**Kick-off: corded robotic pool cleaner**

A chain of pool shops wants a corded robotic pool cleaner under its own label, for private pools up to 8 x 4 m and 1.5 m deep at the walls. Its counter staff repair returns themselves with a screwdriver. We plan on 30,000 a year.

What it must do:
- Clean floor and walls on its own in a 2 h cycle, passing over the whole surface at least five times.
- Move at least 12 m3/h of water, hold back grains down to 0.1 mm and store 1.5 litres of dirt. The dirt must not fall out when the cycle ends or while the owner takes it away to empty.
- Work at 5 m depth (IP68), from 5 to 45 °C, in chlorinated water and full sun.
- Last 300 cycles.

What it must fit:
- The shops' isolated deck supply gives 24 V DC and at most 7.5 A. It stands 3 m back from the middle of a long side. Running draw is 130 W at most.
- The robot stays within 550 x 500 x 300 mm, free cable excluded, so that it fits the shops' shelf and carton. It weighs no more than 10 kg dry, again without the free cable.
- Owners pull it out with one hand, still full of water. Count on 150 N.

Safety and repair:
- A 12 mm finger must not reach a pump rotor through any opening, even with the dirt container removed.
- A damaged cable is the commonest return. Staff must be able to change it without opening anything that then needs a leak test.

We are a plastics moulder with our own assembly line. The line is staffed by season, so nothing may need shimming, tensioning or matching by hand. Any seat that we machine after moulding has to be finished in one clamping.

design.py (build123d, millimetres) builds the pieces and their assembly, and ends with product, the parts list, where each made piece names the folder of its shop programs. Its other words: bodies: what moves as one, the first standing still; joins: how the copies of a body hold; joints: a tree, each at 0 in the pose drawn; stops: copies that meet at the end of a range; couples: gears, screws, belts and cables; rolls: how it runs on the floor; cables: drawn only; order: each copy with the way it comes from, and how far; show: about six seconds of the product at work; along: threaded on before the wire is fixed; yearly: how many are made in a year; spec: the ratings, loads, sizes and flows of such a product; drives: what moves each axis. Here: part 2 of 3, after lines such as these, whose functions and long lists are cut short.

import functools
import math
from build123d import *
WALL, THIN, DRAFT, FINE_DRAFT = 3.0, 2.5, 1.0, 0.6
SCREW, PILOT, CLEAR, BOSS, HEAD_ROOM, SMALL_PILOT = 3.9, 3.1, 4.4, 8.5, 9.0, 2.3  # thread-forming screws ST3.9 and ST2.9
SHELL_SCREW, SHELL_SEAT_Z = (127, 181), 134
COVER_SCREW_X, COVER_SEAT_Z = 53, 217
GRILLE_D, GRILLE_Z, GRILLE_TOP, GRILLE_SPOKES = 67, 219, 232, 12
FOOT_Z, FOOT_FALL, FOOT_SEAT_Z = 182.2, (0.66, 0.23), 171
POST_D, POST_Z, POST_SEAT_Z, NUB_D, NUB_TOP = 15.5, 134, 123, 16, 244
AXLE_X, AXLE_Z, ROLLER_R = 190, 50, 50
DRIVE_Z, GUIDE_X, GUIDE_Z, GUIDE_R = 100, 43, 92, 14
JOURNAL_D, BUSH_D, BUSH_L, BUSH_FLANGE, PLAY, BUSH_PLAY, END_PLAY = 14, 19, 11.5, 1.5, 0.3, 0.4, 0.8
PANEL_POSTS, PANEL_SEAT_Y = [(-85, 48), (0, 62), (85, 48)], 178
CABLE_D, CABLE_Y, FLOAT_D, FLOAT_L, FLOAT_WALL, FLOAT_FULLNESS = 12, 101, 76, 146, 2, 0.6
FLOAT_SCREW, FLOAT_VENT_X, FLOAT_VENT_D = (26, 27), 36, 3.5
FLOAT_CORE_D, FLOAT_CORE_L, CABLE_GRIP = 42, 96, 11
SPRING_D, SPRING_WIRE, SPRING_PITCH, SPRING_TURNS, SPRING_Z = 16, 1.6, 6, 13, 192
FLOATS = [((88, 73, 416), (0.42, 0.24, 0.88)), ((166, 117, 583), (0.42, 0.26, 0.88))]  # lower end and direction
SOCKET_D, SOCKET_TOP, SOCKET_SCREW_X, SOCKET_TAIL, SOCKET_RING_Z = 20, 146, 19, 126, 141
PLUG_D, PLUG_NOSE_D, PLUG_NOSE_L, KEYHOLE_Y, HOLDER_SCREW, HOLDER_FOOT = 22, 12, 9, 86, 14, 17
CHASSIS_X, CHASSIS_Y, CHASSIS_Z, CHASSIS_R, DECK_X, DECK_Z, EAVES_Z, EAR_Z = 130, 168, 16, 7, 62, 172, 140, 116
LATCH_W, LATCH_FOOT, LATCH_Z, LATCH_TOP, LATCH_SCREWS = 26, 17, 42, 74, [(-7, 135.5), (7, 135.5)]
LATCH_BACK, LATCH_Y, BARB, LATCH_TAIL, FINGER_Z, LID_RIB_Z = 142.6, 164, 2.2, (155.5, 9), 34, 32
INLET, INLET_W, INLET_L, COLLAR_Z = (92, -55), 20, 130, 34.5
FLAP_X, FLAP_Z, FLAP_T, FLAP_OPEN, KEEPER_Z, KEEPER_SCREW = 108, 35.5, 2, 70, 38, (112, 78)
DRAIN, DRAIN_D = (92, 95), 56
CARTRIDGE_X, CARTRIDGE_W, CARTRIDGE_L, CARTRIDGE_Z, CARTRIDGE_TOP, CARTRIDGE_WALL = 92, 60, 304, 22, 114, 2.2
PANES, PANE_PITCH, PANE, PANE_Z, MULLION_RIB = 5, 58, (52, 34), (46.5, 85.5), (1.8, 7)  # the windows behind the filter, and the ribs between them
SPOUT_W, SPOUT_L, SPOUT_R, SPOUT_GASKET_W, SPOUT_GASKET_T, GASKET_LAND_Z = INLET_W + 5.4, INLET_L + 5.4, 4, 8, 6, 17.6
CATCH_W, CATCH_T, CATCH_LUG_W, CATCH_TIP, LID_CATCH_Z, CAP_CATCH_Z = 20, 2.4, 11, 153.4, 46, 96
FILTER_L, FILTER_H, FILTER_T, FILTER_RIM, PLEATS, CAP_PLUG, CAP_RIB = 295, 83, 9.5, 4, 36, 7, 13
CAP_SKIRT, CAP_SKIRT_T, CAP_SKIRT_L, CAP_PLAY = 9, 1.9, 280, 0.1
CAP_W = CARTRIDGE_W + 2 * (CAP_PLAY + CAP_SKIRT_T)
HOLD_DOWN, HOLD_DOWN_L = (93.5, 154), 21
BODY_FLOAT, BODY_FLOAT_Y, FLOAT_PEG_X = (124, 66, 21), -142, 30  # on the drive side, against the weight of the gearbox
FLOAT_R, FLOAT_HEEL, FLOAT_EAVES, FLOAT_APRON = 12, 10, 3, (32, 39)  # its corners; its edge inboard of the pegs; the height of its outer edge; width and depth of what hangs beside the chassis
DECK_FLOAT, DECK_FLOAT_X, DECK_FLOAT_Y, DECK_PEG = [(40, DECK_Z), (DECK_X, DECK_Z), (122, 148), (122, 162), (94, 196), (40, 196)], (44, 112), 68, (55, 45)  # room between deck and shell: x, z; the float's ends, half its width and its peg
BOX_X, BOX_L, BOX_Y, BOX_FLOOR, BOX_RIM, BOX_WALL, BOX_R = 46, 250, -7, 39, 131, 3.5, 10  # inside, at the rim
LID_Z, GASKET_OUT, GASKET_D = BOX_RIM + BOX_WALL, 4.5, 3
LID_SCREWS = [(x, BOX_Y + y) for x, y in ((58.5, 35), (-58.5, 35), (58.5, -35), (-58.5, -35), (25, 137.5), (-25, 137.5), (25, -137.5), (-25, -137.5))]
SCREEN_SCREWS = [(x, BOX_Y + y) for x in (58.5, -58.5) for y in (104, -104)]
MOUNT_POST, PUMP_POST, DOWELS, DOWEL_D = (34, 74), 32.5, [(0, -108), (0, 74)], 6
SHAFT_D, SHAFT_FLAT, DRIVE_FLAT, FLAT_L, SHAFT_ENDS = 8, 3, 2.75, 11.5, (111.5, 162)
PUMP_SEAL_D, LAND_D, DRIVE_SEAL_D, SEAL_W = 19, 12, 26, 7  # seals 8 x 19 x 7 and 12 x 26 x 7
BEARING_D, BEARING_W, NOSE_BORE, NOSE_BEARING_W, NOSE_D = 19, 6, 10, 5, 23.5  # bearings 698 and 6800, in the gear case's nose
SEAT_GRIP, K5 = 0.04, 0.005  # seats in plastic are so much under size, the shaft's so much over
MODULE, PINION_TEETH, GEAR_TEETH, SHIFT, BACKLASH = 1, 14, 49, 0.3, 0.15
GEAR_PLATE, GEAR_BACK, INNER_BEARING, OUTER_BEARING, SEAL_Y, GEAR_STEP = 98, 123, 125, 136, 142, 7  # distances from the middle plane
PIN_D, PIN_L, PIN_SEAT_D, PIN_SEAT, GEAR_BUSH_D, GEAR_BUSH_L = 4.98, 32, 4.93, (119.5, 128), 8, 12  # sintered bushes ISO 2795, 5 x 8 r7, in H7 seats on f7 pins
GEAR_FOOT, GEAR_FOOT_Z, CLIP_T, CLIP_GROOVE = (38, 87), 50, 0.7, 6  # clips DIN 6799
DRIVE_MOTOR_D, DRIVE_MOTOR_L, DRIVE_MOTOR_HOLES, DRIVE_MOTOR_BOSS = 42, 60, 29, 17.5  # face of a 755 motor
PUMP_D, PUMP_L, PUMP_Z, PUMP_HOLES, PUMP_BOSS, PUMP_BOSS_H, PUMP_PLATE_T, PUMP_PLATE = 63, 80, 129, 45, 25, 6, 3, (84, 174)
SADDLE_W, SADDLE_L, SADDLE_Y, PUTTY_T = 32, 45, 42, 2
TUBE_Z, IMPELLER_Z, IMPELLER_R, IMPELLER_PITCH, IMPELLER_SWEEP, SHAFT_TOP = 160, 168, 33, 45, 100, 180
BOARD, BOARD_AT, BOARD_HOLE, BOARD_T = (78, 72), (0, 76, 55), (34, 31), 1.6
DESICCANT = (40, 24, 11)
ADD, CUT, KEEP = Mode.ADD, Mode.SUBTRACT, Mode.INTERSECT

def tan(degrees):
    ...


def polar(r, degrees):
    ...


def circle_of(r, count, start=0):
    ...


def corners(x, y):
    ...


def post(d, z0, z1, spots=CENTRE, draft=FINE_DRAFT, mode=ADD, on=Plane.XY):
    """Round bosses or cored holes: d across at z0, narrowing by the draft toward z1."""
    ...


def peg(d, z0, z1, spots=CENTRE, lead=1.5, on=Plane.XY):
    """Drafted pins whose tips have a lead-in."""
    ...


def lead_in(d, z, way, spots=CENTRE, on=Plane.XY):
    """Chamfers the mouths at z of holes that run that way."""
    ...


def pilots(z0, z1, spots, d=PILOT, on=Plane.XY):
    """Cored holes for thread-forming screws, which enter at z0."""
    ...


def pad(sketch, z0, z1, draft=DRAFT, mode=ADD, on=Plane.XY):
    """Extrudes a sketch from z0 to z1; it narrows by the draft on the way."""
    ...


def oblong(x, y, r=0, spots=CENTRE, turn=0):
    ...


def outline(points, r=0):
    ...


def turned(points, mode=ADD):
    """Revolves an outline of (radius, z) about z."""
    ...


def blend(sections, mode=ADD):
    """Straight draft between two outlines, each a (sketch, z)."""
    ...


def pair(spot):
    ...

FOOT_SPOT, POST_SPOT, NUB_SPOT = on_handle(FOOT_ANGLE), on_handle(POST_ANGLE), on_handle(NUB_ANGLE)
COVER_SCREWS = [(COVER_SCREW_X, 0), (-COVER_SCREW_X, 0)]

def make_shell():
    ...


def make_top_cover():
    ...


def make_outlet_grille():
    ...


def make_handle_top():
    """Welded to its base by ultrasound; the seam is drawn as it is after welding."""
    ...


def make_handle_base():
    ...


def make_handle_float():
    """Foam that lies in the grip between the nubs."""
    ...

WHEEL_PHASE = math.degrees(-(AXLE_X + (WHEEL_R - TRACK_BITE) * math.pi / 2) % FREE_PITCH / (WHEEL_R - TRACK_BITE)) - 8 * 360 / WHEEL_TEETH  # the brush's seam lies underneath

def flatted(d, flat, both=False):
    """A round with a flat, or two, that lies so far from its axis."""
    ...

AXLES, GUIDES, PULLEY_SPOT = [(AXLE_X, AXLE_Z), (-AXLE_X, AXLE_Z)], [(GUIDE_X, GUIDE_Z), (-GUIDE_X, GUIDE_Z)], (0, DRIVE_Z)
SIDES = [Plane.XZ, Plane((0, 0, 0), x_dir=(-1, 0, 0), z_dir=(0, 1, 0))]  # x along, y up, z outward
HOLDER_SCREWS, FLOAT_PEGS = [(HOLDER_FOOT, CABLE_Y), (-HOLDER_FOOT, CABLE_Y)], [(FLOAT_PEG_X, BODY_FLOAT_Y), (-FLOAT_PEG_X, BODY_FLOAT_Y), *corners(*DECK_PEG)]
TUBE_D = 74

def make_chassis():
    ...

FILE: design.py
@functools.cache
def make_body_float():
    """It hangs over the deck's edge, where its lift has the longest arm, and trims the flooded robot level. Its top slopes with the dome."""
    (length, width, height), (apron, drop) = BODY_FLOAT, FLOAT_APRON
    edge = FLOAT_HEEL - width
    with BuildPart() as foam:
        pad(oblong(length, width, FLOAT_R, [(0, edge + width / 2)]), 0, height, 3)
        pad(outline([(edge, FLOAT_EAVES), (edge + apron, height), (edge, height)]), -length, length, 0, CUT, Plane.YZ)
        fillet([e for e in foam.edges() if e.bounding_box().min.Z > FLOAT_EAVES / 2], 4)
        pad(oblong(length, apron, FLOAT_R, [(0, edge + apron / 2)]), 0, -drop, 2)
        fillet(foam.edges().group_by(Axis.Z)[0], 4)
        post(7.4, 0, 15, [(FLOAT_PEG_X, 0), (-FLOAT_PEG_X, 0)], 1.5, CUT)
    return foam.part


@functools.cache
def make_deck_float():
    """One lies on the chassis' slope at each end, high under the shell. Together they take off most of the robot's weight in water."""
    near, far = DECK_FLOAT_X
    with BuildPart() as foam:
        pad(oblong(far - near, 2 * DECK_FLOAT_Y, FLOAT_R, [((near + far) / 2, 0)]), 146, 200, 2)
        pad(outline(DECK_FLOAT), -200, 200, 0, KEEP, Plane.XZ)
        post(7.4, DECK_Z, DECK_Z + 15, pair(DECK_PEG), 1.5, CUT)
    return foam.part


# ---------------------------------------------------------------- bottom lid and filters
def both_ends(spots):
    return [*spots, *[(-x, -y) for x, y in spots]]


KEEPER_SCREWS = [(KEEPER_SCREW[0], INLET[1] + way * KEEPER_SCREW[1]) for way in (1, -1)]
FLAP_L, TRUNNION_D, LID_UNDER = INLET_L + 6, 4, CHASSIS_Z - WALL


CATCH_Y, HOOD_W, HOOD_LEAN = CARTRIDGE_L / 2 + 0.1, LATCH_W + 11.6, 3  # a tower's sides lean enough for the mould to shut on them


def catch_tabs(root, catch):
    """A springy tab at each end of a cartridge, from root to a little beyond the edge that catches the cartridge's lug."""
    way = math.copysign(1, catch - root)
    tip = catch + 9 * way
    lean = abs(tip - root) * tan(FINE_DRAFT)
    with BuildPart() as tabs:
        pad(oblong(CATCH_W, CATCH_T, spots=pair((CARTRIDGE_X, CATCH_Y + CATCH_T / 2))), root, tip, FINE_DRAFT)
        for side in (1, -1):  # a lead-in, which also takes a fingertip
            pad(outline([(side * (CATCH_Y - 1), tip - 9 * way), (side * (CATCH_Y + lean + 0.8), tip), (side * (CATCH_Y - 1), tip)]), 0, 200, 0, CUT, Plane.YZ)
        add(catch_windows(catch, way), mode=CUT)
    return tabs.part


def catch_windows(catch, way):
    """The windows of those tabs, carried on outward."""
    return [brick((CARTRIDGE_X - CATCH_LUG_W / 2 - 0.7, y, min(catch, catch - 8 * way)), CATCH_LUG_W + 1.4, 60, 8) for y in (CATCH_Y - 1, -CATCH_Y - 59)]


def brick(corner, *size):
    return Solid.make_box(*size, Plane(corner))


def tower(width, back, front, z0, z1, front_lean):
    """Blocks at both sides of the lid, which narrow as they rise."""
    rise = z1 - z0
    plans = [(width, back, front, z0), (width - 2 * rise * tan(HOOD_LEAN), back + rise * tan(DRAFT), front - rise * tan(front_lean), z1)]
    with BuildPart() as blocks:
        for side in (1, -1):
            blend([(oblong(w, b - a, spots=[(0, side * (a + b) / 2)]), z) for w, a, b, z in plans])
    return blocks.part


def latch_room():
    """The pockets in both towers, open downward and outward."""
    return tower(HOOD_W - 4.7, LATCH_BACK - 0.7, CHASSIS_Y + 12, LID_UNDER, LATCH_TOP, HOOD_LEAN)


@functools.cache
def make_bottom_lid():
    rim_x, rim_y = 2 * (CHASSIS_X - WALL - PLAY), 2 * (CHASSIS_Y - WALL - PLAY)
    towers = tower(HOOD_W, LATCH_BACK - 0.7 - THIN, CHASSIS_Y - WALL - 0.4, CHASSIS_Z, LATCH_TOP + WALL, DRAFT)
    pockets, tabs, heel, shelf = latch_room(), catch_tabs(CHASSIS_Z, LID_CATCH_Z), LATCH_SCREWS[0][1] - 6.5, LATCH_FOOT + WALL
    land = [size + 2 * SPOUT_GASKET_W + 3 for size in (SPOUT_W, SPOUT_L)]
    with BuildPart() as lid:
        pad(oblong(2 * CHASSIS_X, 2 * CHASSIS_Y, CHASSIS_R), CHASSIS_Z, LID_UNDER, 10)
        pad(oblong(rim_x, rim_y, CHASSIS_R - WALL), CHASSIS_Z, CHASSIS_Z + 5.5, 2)
        pad(oblong(rim_x - 4.4, rim_y - 4.4, CHASSIS_R - WALL - 2), CHASSIS_Z + 5.5, CHASSIS_Z, mode=CUT)
        # low ribs carry the cartridges; four deep ones take the water's weight to the latches
        pad(oblong(2.2, rim_y - 3, spots=both_ends([(63.5, 0)])), CHASSIS_Z, CARTRIDGE_Z)
        pad(oblong(rim_x - 3, 2.2, spots=both_ends([(0, 52), (0, 140)])), CHASSIS_Z, CARTRIDGE_Z - 0.3)
        pad(oblong(68, 88, spots=both_ends([(DRAIN[0] - 3, DRAIN[1] - 14)])), CARTRIDGE_Z, CHASSIS_Z, FINE_DRAFT, CUT)  # the water's way to the drains
        pad(oblong(2.4, 2 * LATCH_BACK, spots=both_ends([(HOOD_W / 2 - 2.4, 0), (45, 0)])), CHASSIS_Z, LID_RIB_Z, FINE_DRAFT)
        # for each cartridge a ring that it stands on, in it the land for its gasket and the slot for its spout, and two tabs
        pad(oblong(land[0] + 4.4, land[1] + 4.4, 15, both_ends([INLET])), CHASSIS_Z, CARTRIDGE_Z)
        pad(oblong(*land, 13, both_ends([INLET])), CARTRIDGE_Z, GASKET_LAND_Z, mode=CUT)
        pad(oblong(SPOUT_W + 1.2, SPOUT_L + 1.6, 4.4, both_ends([INLET])), GASKET_LAND_Z, LID_UNDER, 8, CUT)
        add([tabs, tabs.rotate(Axis.Z, 180)])
        # drains
        post(6, LID_UNDER, CHASSIS_Z, both_ends([DRAIN]), 0, CUT)
        post(11, LID_UNDER, CHASSIS_Z, both_ends([(DRAIN[0] + x, DRAIN[1] + y) for x, y in circle_of(16, 6, 30)]), 0, CUT)
        # a closed tower for each latch, whose roof hangs the lid on the latch's outer leg, and behind it a shelf with bosses for the latch's foot
        add(towers)
        pad(oblong(HOOD_W - 3, LATCH_BACK - heel + THIN, spots=pair((0, (LATCH_BACK + heel - THIN) / 2))), CHASSIS_Z, shelf + THIN)
        post(BOSS, shelf, LID_RIB_Z + 1, both_ends(LATCH_SCREWS))
        add(pockets, mode=CUT)
        pad(oblong(LATCH_W + 0.8, 20, spots=pair((0, heel + 10))), LID_UNDER, shelf, mode=CUT)
        pilots(shelf, LID_RIB_Z - 1, both_ends(LATCH_SCREWS))
    return lid.part


@functools.cache
def make_latch():
    """A hairpin spring whose barb stands in a window of the chassis. The load goes straight down its outer leg, from the tower's roof to the barb;
    the tail is set back 18.5 from the track, so that a finger gets outside it and presses it inward."""
    y, z, top, back, foot, heel, (tail, end) = LATCH_Y, LATCH_Z, LATCH_TOP, LATCH_BACK, LATCH_FOOT, LATCH_SCREWS[0][1] - 6, LATCH_TAIL
    inside = [(heel, foot), (back + WALL, foot), (back + WALL + 0.8, top - WALL), (y - WALL - 1.3, top - WALL), (y - WALL, z - 1), (tail - WALL, FINGER_Z - 2), (tail - WALL, end)]
    outside = [(tail + 1, end), (tail + 1, end + 1.5), (tail, end + 2.5), (tail, FINGER_Z - 3.5), (y, z - 2.2), (y, z), (y + BARB, z), (y + BARB, z + 1), (y - 0.3, z + 7),
               (y - 1.3, top), (back + 0.8, top), (back, foot + WALL), (heel, foot + WALL)]
    with BuildPart() as latch:
        for way in (1, -1):
            pad(outline(inside + outside), 0, way * (LATCH_W / 2 - 0.2), 0.5, on=Plane.YZ)
        post(CLEAR, foot - 1, foot + WALL, LATCH_SCREWS, 0, CUT)
    return latch.part


@functools.cache
def make_inlet_flap():
    """Built about its hinge, which runs along y."""
    with BuildPart() as flap:
        with Locations((-14.5, 0, 0)):
            Box(29, FLAP_L, FLAP_T)
        Cylinder(TRUNNION_D / 2 - 0.05, FLAP_L + 8, rotation=(90, 0, 0))
    return flap.part


@functools.cache
def make_flap_keeper():
    """Closes the flap's bearings; its edge stops the flap."""
    lean, rise = polar(1, FLAP_OPEN)
    edge, back = FLAP_X + (FLAP_T / 2 - (KEEPER_Z - FLAP_Z) * lean) / rise, KEEPER_SCREW[0] + 4.5
    with BuildPart() as keeper:
        pad(oblong(back - edge, 2 * KEEPER_SCREW[1] + 9, 2, [((back + edge) / 2, INLET[1])]), KEEPER_Z, KEEPER_Z + WALL, 0)
        post(CLEAR, KEEPER_Z, KEEPER_Z + WALL, KEEPER_SCREWS, 0, CUT)
    return keeper.part


@functools.cache
def make_drain_diaphragm():
    with BuildPart() as disc:
        turned([(0, -2), (8, -2), (DRAIN_D / 2, -1.2), (DRAIN_D / 2, 0), (2.9, 0), (2.9, WALL), (3.6, WALL), (3.6, WALL + 0.5), (1.8, WALL + 4.5), (0, WALL + 4.5)])
    return disc.part


CARTRIDGE_FLOOR = CARTRIDGE_Z + CARTRIDGE_WALL
FILTER_X = CARTRIDGE_X - CARTRIDGE_W / 2 + CARTRIDGE_WALL + (CARTRIDGE_TOP - CARTRIDGE_FLOOR) * tan(FINE_DRAFT)  # the foot of the wall with the windows


def cartridge_room():
    with BuildPart() as room:
        pad(oblong(CARTRIDGE_W - 2 * CARTRIDGE_WALL, CARTRIDGE_L - 2 * CARTRIDGE_WALL, 2, [(CARTRIDGE_X, 0)]), CARTRIDGE_TOP, CARTRIDGE_FLOOR, FINE_DRAFT)
    return room.part


@functools.cache
def make_cartridge_frame():
    """It carries its own inlet and flap, so the dirt stays in when it is taken off the lid."""
    room, face = cartridge_room(), CARTRIDGE_X - CARTRIDGE_W / 2
    ears = [(FLAP_X, INLET[1] + way * (FLAP_L / 2 + 2)) for way in (1, -1)]
    with BuildPart() as frame:
        pad(oblong(CARTRIDGE_W, CARTRIDGE_L, 4.2, [(CARTRIDGE_X, 0)]), CARTRIDGE_TOP, CARTRIDGE_Z, FINE_DRAFT)
        # ramped lugs for the tabs of lid and cap
        for side in (1, -1):
            for z, way in ((LID_CATCH_Z, -1), (CAP_CATCH_Z, 1)):
                lug = [(side * (CATCH_Y - 1.5), z), (side * CATCH_TIP, z), (side * CATCH_TIP, z + way), (side * (CATCH_Y - 1.5), z + 7 * way)]
                pad(outline(lug), CARTRIDGE_X - CATCH_LUG_W / 2, CARTRIDGE_X + CATCH_LUG_W / 2, 0, on=Plane.YZ)
        add(room, mode=CUT)
        # rails for the filter panel, the windows behind it, and a rib on each mullion, up to the cap's skirt, against the pressure on a dirty filter
        pad(oblong(3, 9, spots=pair((FILTER_X + FILTER_T + 1.5, CARTRIDGE_L / 2 - 5.6))), CARTRIDGE_FLOOR, LID_CATCH_Z + 30, FINE_DRAFT)
        panes = [PANE_PITCH * (k - (PANES - 1) / 2) for k in range(PANES)]
        pad(oblong(*PANE, 3, [(y, z) for y in panes for z in PANE_Z]), face - 1, face + 3.4, 0, CUT, Plane.YZ)
        low, high = CARTRIDGE_Z + 6, CARTRIDGE_TOP - CAP_SKIRT - 0.5
        ribs = oblong(MULLION_RIB[0], high - low, spots=[(y + PANE_PITCH / 2, (low + high) / 2) for y in panes[:-1]])
        pad(ribs, face + 1.5, face - MULLION_RIB[1], FINE_DRAFT, on=Plane.YZ)
        # the inlet: a spout below, and above a collar with the flap's bearings
        pad(oblong(SPOUT_W, SPOUT_L, SPOUT_R, [INLET]), CARTRIDGE_Z, LID_UNDER)
        pad(oblong(SPOUT_W, SPOUT_L, SPOUT_R, [INLET]), CARTRIDGE_FLOOR, COLLAR_Z)
        pad(oblong(13, 3, spots=ears), CARTRIDGE_FLOOR, KEEPER_Z, FINE_DRAFT)
        post(BOSS, CARTRIDGE_FLOOR, KEEPER_Z, KEEPER_SCREWS)
        pad(oblong(INLET_W + 1, INLET_L + 1, 2, [INLET]), LID_UNDER, COLLAR_Z, mode=CUT)
        pad(oblong(TRUNNION_D + 0.5, 4, spots=ears), KEEPER_Z, FLAP_Z - TRUNNION_D / 2 - 0.2, mode=CUT)
        pilots(KEEPER_Z, CARTRIDGE_FLOOR + 1, KEEPER_SCREWS)
    return frame.part


@functools.cache
def make_spout_gasket():
    """Closed-cell EPDM foam with an adhesive back. Drawn free: it is squeezed to 4.4 between cartridge and lid."""
    with BuildPart() as gasket:
        with BuildSketch():
            RectangleRounded(SPOUT_W + 2 * SPOUT_GASKET_W, SPOUT_L + 2 * SPOUT_GASKET_W, SPOUT_R + SPOUT_GASKET_W)
            RectangleRounded(SPOUT_W, SPOUT_L, SPOUT_R, mode=CUT)
        extrude(amount=SPOUT_GASKET_T)
    return gasket.part


@functools.cache
def make_cartridge_cap():
    """Unclips at both ends and opens the whole cartridge. Its plug holds the filter panel down and a lip holds it to the wall; two ribs stiffen it and are its grip.
    Both long walls of the frame stand in a groove between plug and skirt: the water presses them on the skirts, so none gets past the filter."""
    plug_w, plug_l, spot = CARTRIDGE_W - 2 * (CARTRIDGE_WALL + CAP_PLAY), CARTRIDGE_L - 2 * CARTRIDGE_WALL - 0.5, [(CARTRIDGE_X, 0)]
    tabs, top = catch_tabs(CARTRIDGE_TOP, CAP_CATCH_Z), CARTRIDGE_TOP + CARTRIDGE_WALL
    with BuildPart() as cap:
        pad(oblong(CAP_W, CARTRIDGE_L, 4.2, spot), CARTRIDGE_TOP, top, 0)
        pad(oblong(CAP_SKIRT_T, CAP_SKIRT_L, spots=[(CARTRIDGE_X + way * (CAP_W - CAP_SKIRT_T) / 2, 0) for way in (1, -1)]), CARTRIDGE_TOP, CARTRIDGE_TOP - CAP_SKIRT, 2)
        pad(oblong(CATCH_W, 2 * (CATCH_Y + CATCH_T), spots=spot), CARTRIDGE_TOP, top, 0)
        pad(oblong(plug_w, plug_l, 2, spot), CARTRIDGE_TOP, CARTRIDGE_TOP - CAP_PLUG, FINE_DRAFT)
        pad(oblong(plug_w - 3.4, plug_l - 3.4, 1, spot), CARTRIDGE_TOP - CAP_PLUG, CARTRIDGE_TOP, FINE_DRAFT, CUT)
        pad(oblong(2, FILTER_L - 20, spots=[(FILTER_X + FILTER_T + 0.1, 0)]), CARTRIDGE_TOP, CARTRIDGE_TOP - CAP_PLUG - FILTER_RIM)
        pad(oblong(1.9, CARTRIDGE_L - 24, spots=[(CARTRIDGE_X + x, 0) for x in (-12, 12)]), top, top + CAP_RIB, FINE_DRAFT)
        add(tabs)
    return cap.part


@functools.cache
def make_filter_panel():
    """Slides out upward once the cap is off. The flow presses its soft rim on the wall round the windows."""
    span = FILTER_L - 2 * FILTER_RIM
    fold = [(0.5 + (FILTER_T - 2.2) * (k % 2), span * (k / PLEATS / 2 - 0.5)) for k in range(2 * PLEATS + 1)]
    with BuildPart() as panel:
        pad(oblong(FILTER_L, FILTER_H, spots=[(0, FILTER_H / 2)]), 0, FILTER_T, 0, on=Plane.YZ)
        pad(oblong(span, FILTER_H - 2 * FILTER_RIM, spots=[(0, FILTER_H / 2)]), 0, FILTER_T, 0, CUT, Plane.YZ)
        pad(outline(fold + [(x + 1.2, y) for x, y in fold[::-1]]), FILTER_RIM, FILTER_H - FILTER_RIM, 0)
    return panel.part


# ---------------------------------------------------------------- motor box
GEAR_FEET = [(GEAR_FOOT[0], -GEAR_FOOT[1]), (-GEAR_FOOT[0], -GEAR_FOOT[1])]
BOARD_SCREWS = [(BOARD_AT[0] + x, BOARD_AT[1] + y) for x, y in corners(*BOARD_HOLE)]
SOCKET_SCREWS, PUMP_POSTS = [(SOCKET_SCREW_X, CABLE_Y), (-SOCKET_SCREW_X, CABLE_Y)], corners(PUMP_POST, PUMP_POST)
PUMP_SCREWS, PLATE_SCREWS, PLATE_TOP = circle_of(PUMP_HOLES / 2, 4), PUMP_POSTS + corners(*MOUNT_POST), PUMP_Z + PUMP_PLATE_T
PUMP_SEAL_Z, SCREEN_T, FLANGE_T = PUMP_Z + PUMP_BOSS_H + WALL, 2, 4.2


def box_outline(out=0):
    return oblong(2 * (BOX_X + out), BOX_L + 2 * out, BOX_R + out, [(0, BOX_Y)])


def flange_outline():
    with BuildSketch() as flange:
        add(box_outline(10))
        with Locations(*LID_SCREWS, *SCREEN_SCREWS):
            Circle(5.5)
    return flange.sketch


def box_room():
    with BuildPart() as room:
        pad(box_outline(), BOX_RIM, BOX_FLOOR)
    return room.part


@functools.cache
def make_motor_box():
    room, side, screws = box_room(), SIDES[0], LID_SCREWS + SCREEN_SCREWS
    with BuildPart() as box:
        pad(box_outline(BOX_WALL), BOX_RIM, BOX_FLOOR - BOX_WALL)
        pad(flange_outline(), BOX_RIM, BOX_RIM - FLANGE_T, 0)
        blend([(box_outline(7.8), BOX_RIM - FLANGE_T), (box_outline(BOX_WALL - 0.5), BOX_RIM - FLANGE_T - 4.5)])  # a haunch under the gasket's groove
        post(BOSS, BOX_RIM - FLANGE_T, BOX_RIM - 12, screws)
        post(DRIVE_SEAL_D + 6.4, OUTER_BEARING - 2, SEAL_Y + SEAL_W, [PULLEY_SPOT], on=side)
        add(room, mode=CUT)
        with BuildSketch(Plane.XY.offset(BOX_RIM)) as groove:
            add(box_outline(GASKET_OUT + 2))
            add(box_outline(GASKET_OUT - 2), mode=CUT)
        extrude(groove.sketch, -0.8 * GASKET_D, mode=CUT)
        pilots(BOX_RIM, BOX_RIM - 12, screws)
        # the seat of the shaft seal, and in line behind it the pilot bore for the gear case's nose
        post(DRIVE_SEAL_D - SEAT_GRIP, SEAL_Y + SEAL_W, SEAL_Y, [PULLEY_SPOT], 0, CUT, side)
        lead_in(DRIVE_SEAL_D, SEAL_Y + SEAL_W, -1, [PULLEY_SPOT], side)
        post(NOSE_D, SEAL_Y, INNER_BEARING, [PULLEY_SPOT], 0, CUT, side)
        # floor: bosses for the gearbox and the board, and a pocket for the desiccant
        post(BOSS, BOX_FLOOR, GEAR_FOOT_Z, GEAR_FEET)
        pilots(GEAR_FOOT_Z, BOX_FLOOR, GEAR_FEET)
        post(6.5, BOX_FLOOR, BOARD_AT[2], BOARD_SCREWS)
        pilots(BOARD_AT[2], BOX_FLOOR + 2, BOARD_SCREWS, SMALL_PILOT)
        pad(oblong(DESICCANT[0] + 4.4, DESICCANT[1] + 4.4, 5, [BOARD_AT[:2]]), BOX_FLOOR, BOX_FLOOR + 8)
        pad(oblong(DESICCANT[0] + 0.1, DESICCANT[1] + 0.1, 3, [BOARD_AT[:2]]), BOX_FLOOR + 8, BOX_FLOOR, mode=CUT)
    return box.part


@functools.cache
def make_box_gasket():
    with BuildPart() as gasket:
        path = box_outline(GASKET_OUT).face().outer_wire()
        with BuildSketch(Plane(path.position_at(0), z_dir=path.tangent_at(0))):
            Circle(GASKET_D / 2)
        sweep(path=path)
    return gasket.part


@functools.cache
def make_motor_lid():
    mounts, cable, boss_top, seal_top = corners(*MOUNT_POST), [(0, CABLE_Y)], PUMP_Z + PUMP_BOSS_H + 0.4, PUMP_SEAL_Z + SEAL_W
    with BuildPart() as lid:
        pad(flange_outline(), BOX_RIM, LID_Z, 0)
        pad(box_outline(-0.15), BOX_RIM, BOX_RIM - 4, 3)
        pad(box_outline(-2.6), BOX_RIM - 4, BOX_RIM, mode=CUT)
        pad(oblong(2 * MOUNT_POST[0], THIN, spots=pair((0, MOUNT_POST[1])) + DOWELS[:1]), LID_Z, LID_Z + 8)
        # a recess for the pump plate: over it the lid is 2.5 thick
        pad(oblong(PUMP_PLATE[0] + 0.6, PUMP_PLATE[1] + 0.8, 4), BOX_RIM, PLATE_TOP, 0, CUT)
        # pump: the motor's pilot, the seal's housing over it, blisters over the motor's screws, four posts for the tube
        post(PUMP_BOSS + 8.5, LID_Z, PUMP_SEAL_Z)
        post(PUMP_SEAL_D + 7, PUMP_SEAL_Z, seal_top)
        post(HEAD_ROOM + 5, LID_Z, PUMP_SEAL_Z, PUMP_SCREWS)
        post(BOSS + 0.5, LID_Z, TUBE_Z, PUMP_POSTS)
        post(PUMP_SEAL_D - SEAT_GRIP, seal_top, PUMP_SEAL_Z, draft=0, mode=CUT)
        lead_in(PUMP_SEAL_D, seal_top, -1)
        post(SHAFT_D + 3, PUMP_SEAL_Z, PLATE_TOP, draft=0, mode=CUT)
        post(PUMP_BOSS + 0.2, PLATE_TOP, boss_top, mode=CUT)
        post(HEAD_ROOM, PLATE_TOP, boss_top + 0.2, PUMP_SCREWS, mode=CUT)
        pilots(PLATE_TOP, PLATE_TOP + 12, PUMP_POSTS)
        pilots(TUBE_Z, TUBE_Z - 13, PUMP_POSTS)
        # posts by which the unit hangs from the chassis, and two dowels that line its shaft up with the chassis' bushing
        post(BOSS + 1.5, LID_Z, DECK_Z - WALL, mounts)
        pilots(DECK_Z - WALL, DECK_Z - 15, mounts)
        pilots(PLATE_TOP, DECK_Z - 18, mounts)
        post(DOWEL_D + 7, LID_Z, DECK_Z - WALL - 0.5, DOWELS)
        peg(DOWEL_D, DECK_Z - WALL - 0.5, DECK_Z + 1.5, DOWELS)
        post(DOWEL_D + 2, BOX_RIM, DECK_Z - 6.5, DOWELS, mode=CUT)
        # seat of the supply socket
        post(SOCKET_D + 6, LID_Z, SOCKET_TOP, cable)
        post(BOSS, LID_Z, SOCKET_TOP, SOCKET_SCREWS)
        post(SOCKET_D, SOCKET_TOP, LID_Z, cable, mode=CUT)
        lead_in(SOCKET_D, SOCKET_TOP, -1, cable)
        post(PLUG_NOSE_D + 1, LID_Z, BOX_RIM, cable, mode=CUT)
        pilots(SOCKET_TOP, LID_Z, SOCKET_SCREWS)
        post(CLEAR, BOX_RIM, LID_Z, LID_SCREWS + SCREEN_SCREWS, mode=CUT)
    return lid.part


@functools.cache
def make_filter_screen():
    """A coarse guard between the motor unit and the chassis: it keeps leaves and fingers from the impeller when the cartridges are out."""
    x, y = 2 * (CHASSIS_X - 6.5), 2 * (CHASSIS_Y - 6.5)
    holes = [(way * (71 + 9 * i), 16.5 * j) for way in (1, -1) for i in range(6) for j in range(-9, 10) if abs(j) < 9 or i not in (2, 3)]
    with BuildPart() as screen:
        pad(oblong(x, y, 9), LID_Z, LID_Z + 6)
        pad(oblong(x - 4, y - 4, 7), LID_Z + 6, LID_Z + SCREEN_T, mode=CUT)
        pad(oblong(4.6, HOLD_DOWN_L + 2, spots=corners(*HOLD_DOWN)), LID_Z + 6, LID_Z, mode=CUT)
        pad(box_outline(-1), LID_Z, LID_Z + SCREEN_T, 0, CUT)
        post(HEAD_ROOM, LID_Z, LID_Z + SCREEN_T, LID_SCREWS, 0, CUT)
        post(CLEAR + 0.6, LID_Z, LID_Z + SCREEN_T, SCREEN_SCREWS, 0, CUT)
        pad(oblong(6.5, 14, spots=holes), LID_Z, LID_Z + SCREEN_T, 0, CUT)
    return screen.part


# ---------------------------------------------------------------- gearbox
CENTRES = MODULE * (PINION_TEETH + GEAR_TEETH) / 2
STAGE = GEAR_TEETH / PINION_TEETH
FIRST_PIN, SECOND_PIN = [(x, DRIVE_Z + y) for x, y in (polar(CENTRES, 240), polar(CENTRES, 300))]
FIRST_Y, GEAR_W, PINION_W = GEAR_PLATE + 2, 5, 7
CASE_SCREWS = [(34, 101.5), (-34, 101.5), (0, 43)]

MOTOR_SCREWS = [(x, DRIVE_Z + y) for x, y in circle_of(DRIVE_MOTOR_HOLES / 2, 2, 150)]
OUTPUT_GEAR_Y = FIRST_Y + 2 * GEAR_STEP + 0.5
CLIP_Y, NOSE_END = OUTPUT_GEAR_Y - CLIP_T - 0.05, SEAL_Y - 0.5
NOSE_ROOT, NOSE_PILOT_D, NOSE_LEAD = BOX_L / 2 - BOX_Y - 0.9, NOSE_D - 0.08, 0.8  # the nose's shoulder lies at the box's wall


def involute(teeth, shift):
    """Teeth of 20 degrees; one is centred on +x."""
    pitch = MODULE * teeth / 2
    base, tip, root = pitch * math.cos(math.radians(20)), pitch + MODULE * (1 + shift), pitch - MODULE * (1.25 - shift)
    inv = lambda r: math.tan(a := math.acos(min(base / r, 1))) - a
    half = lambda r: math.degrees((MODULE * (math.pi / 2 + 2 * shift * tan(20)) - BACKLASH / 2) / (2 * pitch) + inv(pitch) - inv(r))
    radii, edges = [root + (tip - root) * f for f in (0, 0.24, 0.42, 0.7, 1)], []
    for angle in (360 * k / teeth for k in range(teeth)):
        rising, falling = [polar(r, angle - half(r)) for r in radii], [polar(r, angle + half(r)) for r in radii[::-1]]
        edges += [Edge.make_three_point_arc(*flank[k:k + 3]) for flank in (rising, falling) for k in (0, 2)]
        edges += [Edge.make_line(rising[-1], falling[0]), Edge.make_line(falling[-1], polar(root, angle + 360 / teeth - half(root)))]
    return Face(Wire(edges))


def meshed(phase, teeth, other, line):
    """The turn of a gear that meshes with one at that phase, and lies from it along that line."""
    return line + 180 + (line - phase) * teeth / other + 180 / other


@functools.cache
def make_motor_pinion():
    with BuildPart() as pinion:
        extrude(involute(PINION_TEETH, SHIFT), PINION_W, dir=(0, 0, 1))
        pad(flatted(5.06, 2.03), 0, PINION_W, 0, CUT)
    return pinion.part


LIGHTENING = circle_of(15, 5)


@functools.cache
def make_cluster_gear():
    with BuildPart() as gear:
        extrude(involute(GEAR_TEETH, -SHIFT), GEAR_W, dir=(0, 0, 1))
        extrude(Pos(0, 0, GEAR_W) * involute(PINION_TEETH, SHIFT), PINION_W, dir=(0, 0, 1))
        post(9, 0, GEAR_W, LIGHTENING, 0, CUT)
        post(GEAR_BUSH_D, 0, GEAR_W + PINION_W, draft=0, mode=CUT)
    return gear.part


@functools.cache
def make_output_gear():
    length = INNER_BEARING - OUTPUT_GEAR_Y
    with BuildPart() as gear:
        extrude(involute(GEAR_TEETH, -SHIFT), GEAR_W + 1, dir=(0, 0, 1))
        post(SHAFT_D + 3.4, GEAR_W + 1, length, draft=0)
        post(9, 0, length, LIGHTENING, 0, CUT)
        pad(flatted(SHAFT_D + 0.1, SHAFT_FLAT + 0.05, both=True), 0, length, 0, CUT)
    return gear.part


# The steps of the output shaft: diameter, from, to. Both bearings come on from the gear's end, so no ring crosses the seal's land.
SHAFT_STEPS = [(SHAFT_D + K5, SHAFT_ENDS[0], INNER_BEARING + BEARING_W), (NOSE_BORE + K5, INNER_BEARING + BEARING_W, OUTER_BEARING + NOSE_BEARING_W),
               (LAND_D, OUTER_BEARING + NOSE_BEARING_W, SHAFT_ENDS[1] - FLAT_L - 0.2), (SHAFT_D, SHAFT_ENDS[1] - FLAT_L - 0.2, SHAFT_ENDS[1])]
SHAFT_LEAD, SEAT_LEAD, LAND_LEAD = 0.5, 0.3, (0.7, 2)  # chamfers, and the cone that leads the seal's lips onto their land
SHAFT_FLATS = [(SHAFT_FLAT, SHAFT_ENDS[0], INNER_BEARING), (DRIVE_FLAT, SHAFT_ENDS[1] - FLAT_L, SHAFT_ENDS[1])]


@functools.cache
def make_output_shaft():
    """The seal's land is ground, hard-chromed and polished."""
    (gear, start, first), (nose, _, second), (land, _, third), (drive, _, end) = [(d / 2, a, b) for d, a, b in SHAFT_STEPS]
    groove, a, b, c = CLIP_GROOVE / 2, CLIP_Y - 0.05, CLIP_Y + CLIP_T + 0.05, SHAFT_LEAD
    with BuildPart() as shaft:
        turned([(0, start), (gear - c, start), (gear, start + c), (gear, a), (groove, a), (groove, b), (gear, b), (gear, first), (nose - SEAT_LEAD, first), (nose, first + SEAT_LEAD), (nose, second),
                (land, second), (land, third - LAND_LEAD[1]), (land - LAND_LEAD[0], third), (drive, third), (drive, end - c), (drive - c, end), (0, end)])
        for flat, z0, z1 in SHAFT_FLATS:
            pad(oblong(4, 10, spots=[(flat + 2, 0), (-flat - 2, 0)]), z0, z1, 0, CUT)
    return shaft.part


def case_outline(r):
    with BuildSketch() as sketch:
        add(outline([FIRST_PIN, SECOND_PIN, PULLEY_SPOT]))
        offset(amount=r)
    return sketch.sketch


CASE_R = MODULE * (GEAR_TEETH / 2 + 1 - SHIFT) + 1.2


@functools.cache
def make_gear_case():
    """One bore in its nose takes both bearings of the output shaft, and the nose is the pilot in the motor box."""
    back, pins = GEAR_BACK + THIN, [FIRST_PIN, SECOND_PIN]
    with BuildPart() as case:
        pad(case_outline(CASE_R + 2), GEAR_PLATE, back, FINE_DRAFT)
        post(7, GEAR_PLATE, GEAR_PLATE + 10, CASE_SCREWS)
        pad(case_outline(CASE_R), GEAR_PLATE, GEAR_BACK, FINE_DRAFT, CUT)
        post(NOSE_D + 2.5, back, NOSE_ROOT, [PULLEY_SPOT])
        post(NOSE_PILOT_D, NOSE_ROOT, NOSE_END - NOSE_LEAD, [PULLEY_SPOT], 0)
        post(NOSE_PILOT_D, NOSE_END - NOSE_LEAD, NOSE_END, [PULLEY_SPOT], 30)
        post(PIN_D + 6, back, PIN_SEAT[1], pins)
        for spot, y in zip(pins, (FIRST_Y, FIRST_Y + GEAR_STEP)):
            post(PIN_D + 6, GEAR_BACK, y + GEAR_W + PINION_W + PLAY, [spot])
        post(BEARING_D - SEAT_GRIP, NOSE_END, INNER_BEARING, [PULLEY_SPOT], 0, CUT)
        lead_in(BEARING_D - 0.6, NOSE_END, -1, [PULLEY_SPOT])
        post(16, INNER_BEARING, GEAR_BACK, [PULLEY_SPOT], mode=CUT)
        post(PIN_D + 0.4, GEAR_PLATE + 10, PIN_SEAT[0], pins, mode=CUT)
        post(PIN_SEAT_D, *PIN_SEAT, pins, 0, CUT)  # reamed; the pins are pressed in flush, so they cannot turn
        pilots(GEAR_PLATE, GEAR_PLATE + 8, CASE_SCREWS, SMALL_PILOT)
    return case.part


@functools.cache
def make_gear_plate():
    face, pins = GEAR_PLATE - WALL, [FIRST_PIN, SECOND_PIN]
    feet = [(x, GEAR_FOOT_Z + WALL / 2) for x, _ in GEAR_FEET]
    with BuildPart() as plate:
        with BuildSketch(Plane.XY.offset(face)):
            add(case_outline(CASE_R + 2))
            with Locations(*CASE_SCREWS):
                Circle(3.5)
            add(oblong(2 * GEAR_FOOT[0] + 11, 22, spots=[(0, GEAR_FOOT_Z + 11)]))
        extrude(amount=WALL)
        pad(case_outline(CASE_R - 0.1), GEAR_PLATE, GEAR_PLATE + 1.5, 3)
        pad(case_outline(CASE_R - 1.6), GEAR_PLATE + 1.5, GEAR_PLATE, 3, CUT)
        # feet with open slots, which let the case find its pilot before they are screwed down
        pad(oblong(11, WALL, spots=feet), face, GEAR_FOOT[1] - 5, FINE_DRAFT)
        pad(oblong(CLEAR + 0.2, 6, spots=feet), GEAR_FOOT[1] - 5, GEAR_FOOT[1] + 3, FINE_DRAFT, CUT)
        post(PIN_D + 5, face, face - 1.5, pins)
        for spot, y in zip(pins, (FIRST_Y, FIRST_Y + GEAR_STEP)):
            post(PIN_D + 5, GEAR_PLATE, y - PLAY, [spot])
        post(PIN_D + 0.4, GEAR_PLATE + 12, GEAR_PLATE + 4, pins, mode=CUT)
        post(PIN_D + 0.06, GEAR_PLATE + 4, GEAR_PLATE - 2.4, pins, 0, CUT)
        post(DRIVE_MOTOR_BOSS + 0.1, face, GEAR_PLATE, [PULLEY_SPOT], 0, CUT)
        post(4.5, face, GEAR_PLATE, MOTOR_SCREWS, 0, CUT)
        post(3.4, face, GEAR_PLATE, CASE_SCREWS, 0, CUT)
    return plate.part


# ---------------------------------------------------------------- pump
VENT_SLOT, VENT_SLOT_W = [polar(r, 45) for r in (PUMP_BOSS / 2, PUMP_D / 2 + 2)], 4  # it opens the room behind the seal to the box's dried air


@functools.cache
def make_pump_plate():
    """Carries the pump motor, and lies on heat paste against 135 cm2 of the lid, over which the water flows to the impeller."""
    with BuildPart() as plate:
        with BuildSketch():
            RectangleRounded(*PUMP_PLATE, 4)
            Circle(PUMP_BOSS / 2 + 0.25, mode=CUT)
            with Locations(*PUMP_SCREWS, *PLATE_SCREWS):
                Circle(2.25, mode=CUT)
            SlotCenterPoint((Vector(VENT_SLOT[0]) + Vector(VENT_SLOT[1])) / 2, VENT_SLOT[1], VENT_SLOT_W, mode=CUT)
        extrude(amount=PUMP_PLATE_T)
    return plate.part


SADDLE_H = PUMP_Z - PUTTY_T - DRIVE_Z


def saddle_section():
    with BuildSketch() as section:
        Rectangle(SADDLE_W, SADDLE_H, align=(Align.CENTER, Align.MIN))
        Circle(DRIVE_MOTOR_D / 2 + 0.04, mode=CUT)
        fillet(section.vertices(), 0.6)
    return section.sketch


@functools.cache
def make_heat_saddle():
    """Bonded to the drive motor's can with heat-conducting adhesive; a pad of putty passes its heat on to the pump plate."""
    with BuildPart() as saddle:
        extrude(saddle_section(), SADDLE_L, dir=(0, 0, 1))
    return saddle.part


HUB_D, HUB_H, VANE_T = 14, SHAFT_TOP - IMPELLER_Z + WALL, 2.2


def vane_section(angle, inner, outer, low, high):
    """A radial section of one helical blade; low and high are measured from its lower face."""
    z = IMPELLER_PITCH * (IMPELLER_SWEEP - angle) / 360
    return Wire.make_polygon([(*polar(r, angle), z + h) for r, h in ((inner, low), (outer, low), (outer, high), (inner, high))])


def vane(inner, low, high):
    return Solid.make_loft([vane_section(IMPELLER_SWEEP * k / 6, inner, IMPELLER_R, low, high) for k in range(7)])


@functools.cache
def make_impeller():
    """Three blades that lift the water when they turn anticlockwise, seen from above."""
    blade, under, turns = vane(HUB_D / 2 - 1.5, 0.1, 0.1 + VANE_T), vane(3, -20, 1.2), PolarLocations(0, 3).locations
    with BuildPart() as cheeks:  # under the blades the hub's draft runs the other way
        post(HUB_D + 0.7, HUB_H, 0)
        add(Compound([turn * under for turn in turns]), mode=KEEP)
    with BuildPart() as impeller:
        post(HUB_D, 0, HUB_H)
        add([turn * blade for turn in turns])
        add(cheeks.part)
        pad(flatted(SHAFT_D + 0.3, SHAFT_FLAT + 0.15, both=True), 0, HUB_H - WALL, FINE_DRAFT, CUT)
        post(4.4, HUB_H - WALL, HUB_H, draft=0, mode=CUT)
    return impeller.part


@functools.cache
def make_impeller_tube():
    with BuildPart() as tube:
        with BuildSketch(Plane.XY.offset(TUBE_Z)):
            Circle(TUBE_D / 2 + 4)
            for turn in (45, 135):
                SlotOverall(2 * math.hypot(PUMP_POST, PUMP_POST) + 11, 11, rotation=turn)
            with Locations(*PUMP_POSTS):
                Circle(CLEAR / 2, mode=CUT)
        extrude(amount=WALL)
        post(TUBE_D, TUBE_Z + WALL, GRILLE_Z - 0.5)
        post(TUBE_D - 4.6, TUBE_Z, GRILLE_Z, mode=CUT)
        post(TUBE_D - 1, TUBE_Z, TUBE_Z + WALL, draft=35, mode=CUT)
    return tube.part


@functools.cache
def make_control_board():
    with BuildPart() as board:
        with BuildSketch():
            RectangleRounded(*BOARD, 3)
            with Locations(*corners(*BOARD_HOLE)):
                Circle(1.6, mode=CUT)
        extrude(amount=BOARD_T)
    return board.part


# ---------------------------------------------------------------- cable fittings
HOLDER_GAP, HOLDER_STEP, HOLDER_H, HOLDER_SCREW_Z = 0.3, SPRING_Z - DECK_Z - 1, 31, 11


@functools.cache
def make_cable_holder():
    """One of two like halves that grip the cable and the foot of its spring; y is up, z points away from the joint."""
    coil, up = SPRING_D / 2 + SPRING_WIRE / 2, Plane((0, 0, 0), x_dir=(1, 0, 0), z_dir=(0, 1, 0))
    foot, screws = [(0, WALL / 2)], [(HOLDER_SCREW, HOLDER_SCREW_Z), (-HOLDER_SCREW, HOLDER_SCREW_Z)]
    with BuildPart() as half:
        post(CABLE_D + 5.6, 0, HOLDER_STEP, draft=0, on=up)
        post(2 * coil + 5, HOLDER_STEP - THIN, HOLDER_H, draft=0, on=up)
        pad(oblong(2 * HOLDER_SCREW + 11, HOLDER_H - 10, spots=[(0, HOLDER_H / 2 - 5)]), HOLDER_GAP, HOLDER_GAP + WALL, 0)
        pad(oblong(14, WALL, spots=foot), HOLDER_GAP + WALL, HOLDER_FOOT + 5, FINE_DRAFT)
        pad(oblong(CLEAR + 0.2, 6, spots=foot), HOLDER_FOOT + 5, HOLDER_FOOT - 3, FINE_DRAFT, CUT)
        post(BOSS, HOLDER_GAP + WALL, 11.5, screws[:1])
        pilots(HOLDER_GAP, 11.5, screws[:1])
        post(CLEAR, HOLDER_GAP, HOLDER_GAP + WALL, screws[1:], 0, CUT)
        for y in (0, 5, 10, 15):  # three ribs bite into the jacket
            post(CABLE_GRIP + 0.4, y, y + 4, draft=0, mode=CUT, on=up)
        post(CABLE_GRIP - 1, 0, HOLDER_STEP, draft=0, mode=CUT, on=up)
        post(2 * coil - 0.04, HOLDER_STEP, HOLDER_H, draft=0, mode=CUT, on=up)
        split(bisect_by=Plane.XY.offset(HOLDER_GAP))
    return half.part


@functools.cache
def make_cable_spring():
    with BuildPart() as spring:
        with BuildLine():
            coil = Helix(SPRING_PITCH, SPRING_PITCH * SPRING_TURNS, SPRING_D / 2)
        with BuildSketch(Plane(coil @ 0, z_dir=coil % 0)):
            Circle(SPRING_WIRE / 2)
        sweep(is_frenet=True)
    return spring.part


def egg(depth=0):
    """Half a float, along x."""
    r, half = FLOAT_D / 2 - depth, FLOAT_L / 2 - depth
    with BuildPart() as body:
        with BuildSketch():
            with BuildLine():
                for end in (half, -half):
                    Bezier((end, 0), (end, FLOAT_FULLNESS * r), (FLOAT_FULLNESS * end, r), (0, r))
                Line((half, 0), (-half, 0))
            make_face()
        revolve(axis=Axis.X, revolution_arc=180)
    return body.part


FLOAT_WELLS, FLOAT_BOSSES = [[(x, way * FLOAT_SCREW[1]) for x in (FLOAT_SCREW[0], -FLOAT_SCREW[0])] for way in (-1, 1)]
FLOAT_VENTS = [(FLOAT_VENT_X, 0), (-FLOAT_VENT_X, 0)]


@functools.cache
def make_float_half():
    """One of two like halves that clamp the cable. They flood; the foam in them gives the lift."""
    inside, outside = egg(FLOAT_WALL), egg()
    with BuildPart() as room:  # screw wells, bosses and the jaws at both ends stand into it
        add(inside)
        post(10.4, FLOAT_D / 2, 0, FLOAT_WELLS, mode=CUT)
        post(7, FLOAT_D / 2, 0, FLOAT_BOSSES, mode=CUT)
        pad(oblong(8, 16, spots=both_ends([(FLOAT_L / 2 - 1.5, 0)])), 25, 0, mode=CUT)
    with BuildPart() as half:
        add(outside)
        add(room.part, mode=CUT)
        post(CABLE_GRIP, -FLOAT_L, FLOAT_L, draft=0, mode=CUT, on=Plane.YZ)
        post(6.8, FLOAT_D / 2, THIN, FLOAT_WELLS, mode=CUT)
        post(3.3, THIN, 0, FLOAT_WELLS, 0, CUT)
        pilots(0, 13, FLOAT_BOSSES, SMALL_PILOT)
        post(FLOAT_VENT_D, FLOAT_D / 2, FLOAT_D / 4, FLOAT_VENTS, 1, CUT)
    return half.part


@functools.cache
def make_float_core():
    with BuildPart() as core:  # slit, so that it slips onto the cable from the side
        with BuildSketch():
            Circle(FLOAT_CORE_D / 2)
            Circle(CABLE_GRIP / 2, mode=CUT)
            add(outline([(0, -3.5), (FLOAT_CORE_D / 2, -5), (FLOAT_CORE_D / 2, 5), (0, 3.5)]), mode=CUT)
        extrude(amount=FLOAT_CORE_L / 2, both=True)
    return core.part


# ---------------------------------------------------------------- bought pieces
def pan_screw(d, length, head_d, head_h, point):
    with BuildPart() as screw:
        turned([(0, -length), (point[0], -length), (d / 2, point[1] - length), (d / 2, 0), (head_d / 2, 0), (head_d / 2, head_h * 0.55), (head_d / 3, head_h), (0, head_h)])
        for turn in (0, 90):
            pad(oblong(head_d * 0.55, d * 0.22, turn=turn), head_h, head_h * 0.45, 0, CUT)
    return screw.part


@functools.cache
def make_screw():
    return pan_screw(SCREW, 13, 7.4, 3.24, (0.4, 3.12))


@functools.cache
def make_long_screw():
    return pan_screw(SCREW, 16, 7.4, 3.24, (0.4, 3.12))


@functools.cache
def make_small_screw():
    return pan_screw(2.9, 9.5, 5.5, 2.41, (0.3, 2.32))


@functools.cache
def make_motor_screw():
    return pan_screw(4, 8, 8, 3.1, (1.55, 0.48))


@functools.cache
def make_impeller_screw():
    return pan_screw(4, 10, 8, 3.1, (1.55, 0.48))


def along(start, way, distance):
    return Vector(start) + Vector(way).normalized() * distance


def cable_line():
    """From the plug, through the spring and both floats; the rest runs on to the supply."""
    top, (lower, upper) = Vector(0, CABLE_Y, SPRING_Z + SPRING_PITCH * SPRING_TURNS + 1), FLOATS
    with BuildLine() as line:
        Line((0, CABLE_Y, DECK_Z), top)
        Bezier(top, top + Vector(0, 0, 22), top + Vector(36, 0, 52), along(*lower, -45), along(*lower, -4))
        Line(along(*lower, -4), along(*lower, FLOAT_L + 4))
        Bezier(along(*lower, FLOAT_L + 4), along(*lower, FLOAT_L + 16), along(*upper, -16), along(*upper, -4))
        Line(along(*upper, -4), along(*upper, FLOAT_L + 60))
    return line.wire()


SOCKET_FACE = SOCKET_TOP + WALL


@functools.cache
def make_floating_cable():
    """Its plug pushes into the socket through the deck, and the holder, which stands on the plug's back, keeps it home."""
    path = cable_line()
    with BuildPart() as cable:
        with BuildSketch(Plane((0, CABLE_Y, DECK_Z))):
            Circle(CABLE_D / 2)
        sweep(path=path)
        post(PLUG_D, DECK_Z, SOCKET_FACE, [(0, CABLE_Y)], 0)
        pad(Pos(0, CABLE_Y) * flatted(PLUG_NOSE_D, PLUG_NOSE_D / 2 - 1), SOCKET_FACE, SOCKET_FACE - PLUG_NOSE_L, 0)
    return cable.part


@functools.cache
def make_supply_socket():
    """Its pins are potted, so water that enters a damaged cable stops here. An O-ring seals it in the lid."""
    r, root, tail = SOCKET_D / 2 - 0.2, 8.35, PLUG_NOSE_D / 2
    with BuildPart() as socket:
        turned([(0, SOCKET_TAIL), (tail, SOCKET_TAIL), (tail, LID_Z + 1), (r - 0.5, LID_Z + 1), (r, LID_Z + 1.5), (r, SOCKET_RING_Z - 1.35), (root, SOCKET_RING_Z - 1.35),
                (root, SOCKET_RING_Z + 1.35), (r, SOCKET_RING_Z + 1.35), (r, SOCKET_TOP), (0, SOCKET_TOP)])
        with BuildSketch(Plane.XY.offset(SOCKET_TOP)):
            SlotOverall(2 * SOCKET_SCREW_X + 12, SOCKET_D + 6)
            with Locations((SOCKET_SCREW_X, 0), (-SOCKET_SCREW_X, 0)):
                Circle(CLEAR / 2, mode=CUT)
        extrude(amount=WALL)
        pad(flatted(PLUG_NOSE_D, PLUG_NOSE_D / 2 - 1), SOCKET_FACE, SOCKET_FACE - PLUG_NOSE_L - 0.5, 0, CUT)
    return socket.part


@functools.cache
def make_socket_seal():
    with BuildPart() as seal:
        Torus(9, 1)
    return seal.part


@functools.cache
def make_heat_pad():
    with BuildPart() as putty:  # drawn as pressed
        pad(oblong(SADDLE_W, SADDLE_L), 0, PUTTY_T, 0)
    return putty.part


def ring(outer, inner, height):
    with BuildPart() as part:
        turned([(inner / 2, 0), (outer / 2, 0), (outer / 2, height), (inner / 2, height)])
    return part.part


def bearing_ring(face, race, width):
    """One ring of a deep-groove bearing, from its seat to its race."""
    r, middle = race / 2, width / 2
    with BuildPart() as part:
        turned([(face / 2, 0), (r, 0), (r, middle - 1), (r - 0.6, middle - 0.4), (r - 0.6, middle + 0.4), (r, middle + 1), (r, width), (face / 2, width)])
    return part.part


@functools.cache
def make_bearing_outer_ring():
    return bearing_ring(BEARING_D, 11.9, BEARING_W)


@functools.cache
def make_bearing_inner_ring():
    return bearing_ring(SHAFT_D, 11.5, BEARING_W)


@functools.cache
def make_nose_bearing_outer_ring():
    return bearing_ring(BEARING_D, 13.3, NOSE_BEARING_W)


@functools.cache
def make_nose_bearing_inner_ring():
    return bearing_ring(NOSE_BORE, 12.9, NOSE_BEARING_W)


@functools.cache
def make_gear_bush():
    """Outside as sold; its bore as it is after pressing in over a sizing mandrel, 5 H7."""
    return ring(GEAR_BUSH_D + 0.027, PIN_D + 0.03, GEAR_BUSH_L)


def shaft_seal(shaft, bore):
    # drawn as fitted: new, its rubber skin is 0.2 over the bore and its lips are tight on the shaft
    r, lip = bore / 2, shaft / 2
    with BuildPart() as seal:
        turned([(lip, 0.2), (lip + 2, 0.2), (r - 1.2, 0), (r, 0), (r, SEAL_W), (r - 1.4, SEAL_W), (r - 1.4, 2), (lip + 2, 2), (lip + 2, 6), (lip + 0.6, 6), (lip, 5), (lip + 0.7, 2.5), (lip, 1)])
    return seal.part


@functools.cache
def make_drive_shaft_seal():
    return shaft_seal(LAND_D, DRIVE_SEAL_D)


@functools.cache
def make_pump_shaft_seal():
    return shaft_seal(SHAFT_D, PUMP_SEAL_D)


@functools.cache
def make_shaft_clip():
    with BuildPart() as clip:
        with BuildSketch():
            Circle(6)
            Circle(CLIP_GROOVE / 2, mode=CUT)
            add(outline([(0, -2.65), (1.5, -2.65), (7, -3.6), (7, 3.6), (1.5, 2.65), (0, 2.65)]), mode=CUT)
        extrude(amount=CLIP_T)
    return clip.part


@functools.cache
def make_gear_pin():
    r = PIN_D / 2
    with BuildPart() as pin:
        turned([(0, 0), (r - 0.5, 0), (r, 0.5), (r, PIN_L - 0.5), (r - 0.5, PIN_L), (0, PIN_L)])
    return pin.part


DRIVE_TAGS, PUMP_TAGS = [(17, 0), (-17, 0)], [(9, PUMP_D / 2), (-9, PUMP_D / 2)]


@functools.cache
def make_drive_motor():
    with BuildPart() as motor:
        post(DRIVE_MOTOR_D, 0, -DRIVE_MOTOR_L, draft=0)
        chamfer(motor.edges().filter_by(GeomType.CIRCLE), 1.2)
        post(DRIVE_MOTOR_BOSS, 0, WALL, draft=0)
        pad(oblong(1, 4, spots=DRIVE_TAGS), -DRIVE_MOTOR_L, -DRIVE_MOTOR_L - 5, 0)
        post(4, 0, -7, [(x, y - DRIVE_Z) for x, y in MOTOR_SCREWS], 0, CUT)
        post(5.06, WALL, 4 - DRIVE_MOTOR_L, draft=0, mode=CUT)
        post(24.5, -8, 10 - DRIVE_MOTOR_L, draft=0, mode=CUT)
    return motor.part


@functools.cache
def make_drive_rotor():
    with BuildPart() as rotor:
        post(5, WALL + 0.5, 4.2 - DRIVE_MOTOR_L, draft=0)
        post(24, -8.2, 10.2 - DRIVE_MOTOR_L, draft=0)
        pad(flatted(5, 2), WALL + 0.5, WALL + PINION_W + 0.4, 0)
    return rotor.part


@functools.cache
def make_pump_motor():
    with BuildPart() as motor:
        post(PUMP_D, 0, -PUMP_L, draft=0)
        chamfer(motor.edges().filter_by(GeomType.CIRCLE), 1.5)
        post(PUMP_BOSS, 0, PUMP_BOSS_H, draft=0)
        pad(oblong(4, 10, spots=PUMP_TAGS), 40 - PUMP_L, 41 - PUMP_L, 0)
        post(4, 0, -8, PUMP_SCREWS, 0, CUT)
        post(SHAFT_D + 0.06, PUMP_BOSS_H, 4 - PUMP_L, draft=0, mode=CUT)
        post(40.6, -12, 14 - PUMP_L, draft=0, mode=CUT)
    return motor.part


@functools.cache
def make_pump_rotor():
    with BuildPart() as rotor:
        post(SHAFT_D, IMPELLER_Z - PUMP_Z - 0.5, 4.2 - PUMP_L, draft=0)
        post(38, -12.2, 14.2 - PUMP_L, draft=0)
        pad(flatted(SHAFT_D, SHAFT_FLAT, both=True), IMPELLER_Z - PUMP_Z - 0.5, SHAFT_TOP - PUMP_Z, 0)
        post(4, SHAFT_TOP - PUMP_Z, SHAFT_TOP - PUMP_Z - 10, draft=0, mode=CUT)
    return rotor.part


@functools.cache
def make_desiccant():
    with BuildPart() as pouch:
        pad(oblong(*DESICCANT[:2], 3), 0, DESICCANT[2], 0)
        fillet(pouch.edges().group_by(Axis.Z)[-1] + pouch.edges().group_by(Axis.Z)[0], 2)
    return pouch.part


# ---------------------------------------------------------------- places
SIDE, END = Rot(90, 0, 0), Rot(0, 0, 180)  # running gear onto the drive side; onto the other side or end
OVER, HERE = Rot(180, 0, 0), Pos(0, 0, 0)
ENDS, FLANKS = [HERE, END], [SIDE, END * SIDE]
ROLLERS = [flank * Pos(AXLE_X, AXLE_Z) * Rot(0, 0, WHEEL_PHASE) for flank in FLANKS]
OUTPUTS = [flank * Pos(*PULLEY_SPOT) * Rot(0, 0, 90) for flank in FLANKS]
SECOND_PHASE = meshed(90, GEAR_TEETH, PINION_TEETH, 300)
FIRST_PHASE = meshed(SECOND_PHASE, GEAR_TEETH, PINION_TEETH, 180)
MOTOR_PHASE = meshed(FIRST_PHASE, GEAR_TEETH, PINION_TEETH, 60)
MOTOR_FACE = SIDE * Pos(*PULLEY_SPOT, GEAR_PLATE - WALL)
HOLDERS = [Pos(0, CABLE_Y, DECK_Z) * end * Rot(0, 0, 90) * SIDE for end in ENDS]
FLOAT_PLANES = [Plane(along(start, way, FLOAT_L / 2), x_dir=way, z_dir=Vector(way).cross(Vector(-2, -1, 1.2))) for start, way in FLOATS]
FLOAT_HALVES = [plane.location * turn for plane in FLOAT_PLANES for turn in (HERE, OVER)]


def at(spots, z, turn=HERE, frames=(HERE,)):
    return [frame * Pos(x, y, z) * turn for frame in frames for x, y in spots]


# The places of the screws ST3.9 x 13, by their job; a screw's head looks along its own +z.
SCREWS = {
    "Lid screw": at(LID_SCREWS, LID_Z),
    "Pump plate screw": at(PLATE_SCREWS, PUMP_Z, OVER),
    "Gearbox screw": at(GEAR_FEET, GEAR_FOOT_Z + WALL),
    "Socket screw": at(SOCKET_SCREWS, SOCKET_FACE),
    "Tube screw": at(PUMP_POSTS, TUBE_Z + WALL),
    "Unit screw": at(corners(*MOUNT_POST), DECK_Z),
    "Panel screw": at(PANEL_POSTS, PANEL_SEAT_Y + WALL, frames=FLANKS),
    "Holder screw": at(HOLDER_SCREWS, DECK_Z + WALL),
    "Clamp screw": at([(-HOLDER_SCREW, HOLDER_SCREW_Z)], HOLDER_GAP + WALL, frames=HOLDERS),
    "Foot screw": at(pair(FOOT_SPOT), FOOT_SEAT_Z - WALL, OVER, ENDS),
    "Post screw": at(pair(POST_SPOT), POST_SEAT_Z - WALL, OVER, ENDS),
    "Shell screw": at(corners(*SHELL_SCREW), SHELL_SEAT_Z + WALL),
    "Cover screw": at(COVER_SCREWS, COVER_SEAT_Z + THIN),
    "Keeper screw": at(KEEPER_SCREWS, KEEPER_Z + WALL, frames=ENDS),
    "Latch screw": at(LATCH_SCREWS, LATCH_FOOT, OVER, ENDS),
}

if __name__ == "__main__":
    screw = make_screw()
    assembly = Compound(children=[
        HERE * make_chassis(),  # Chassis-1
        HERE * make_shell(),  # Shell-1
        HERE * make_top_cover(),  # Top cover-1
        Pos(0, 0, GRILLE_Z) * make_outlet_grille(),  # Outlet grille-1
        *[end * make_handle_top() for end in ENDS],  # Handle top
        *[end * make_handle_base() for end in ENDS],  # Handle base
        *[end * make_handle_float() for end in ENDS],  # Handle float
        Pos(0, BODY_FLOAT_Y, DECK_Z) * make_body_float(),  # Body float-1
        *[end * make_deck_float() for end in ENDS],  # Deck float
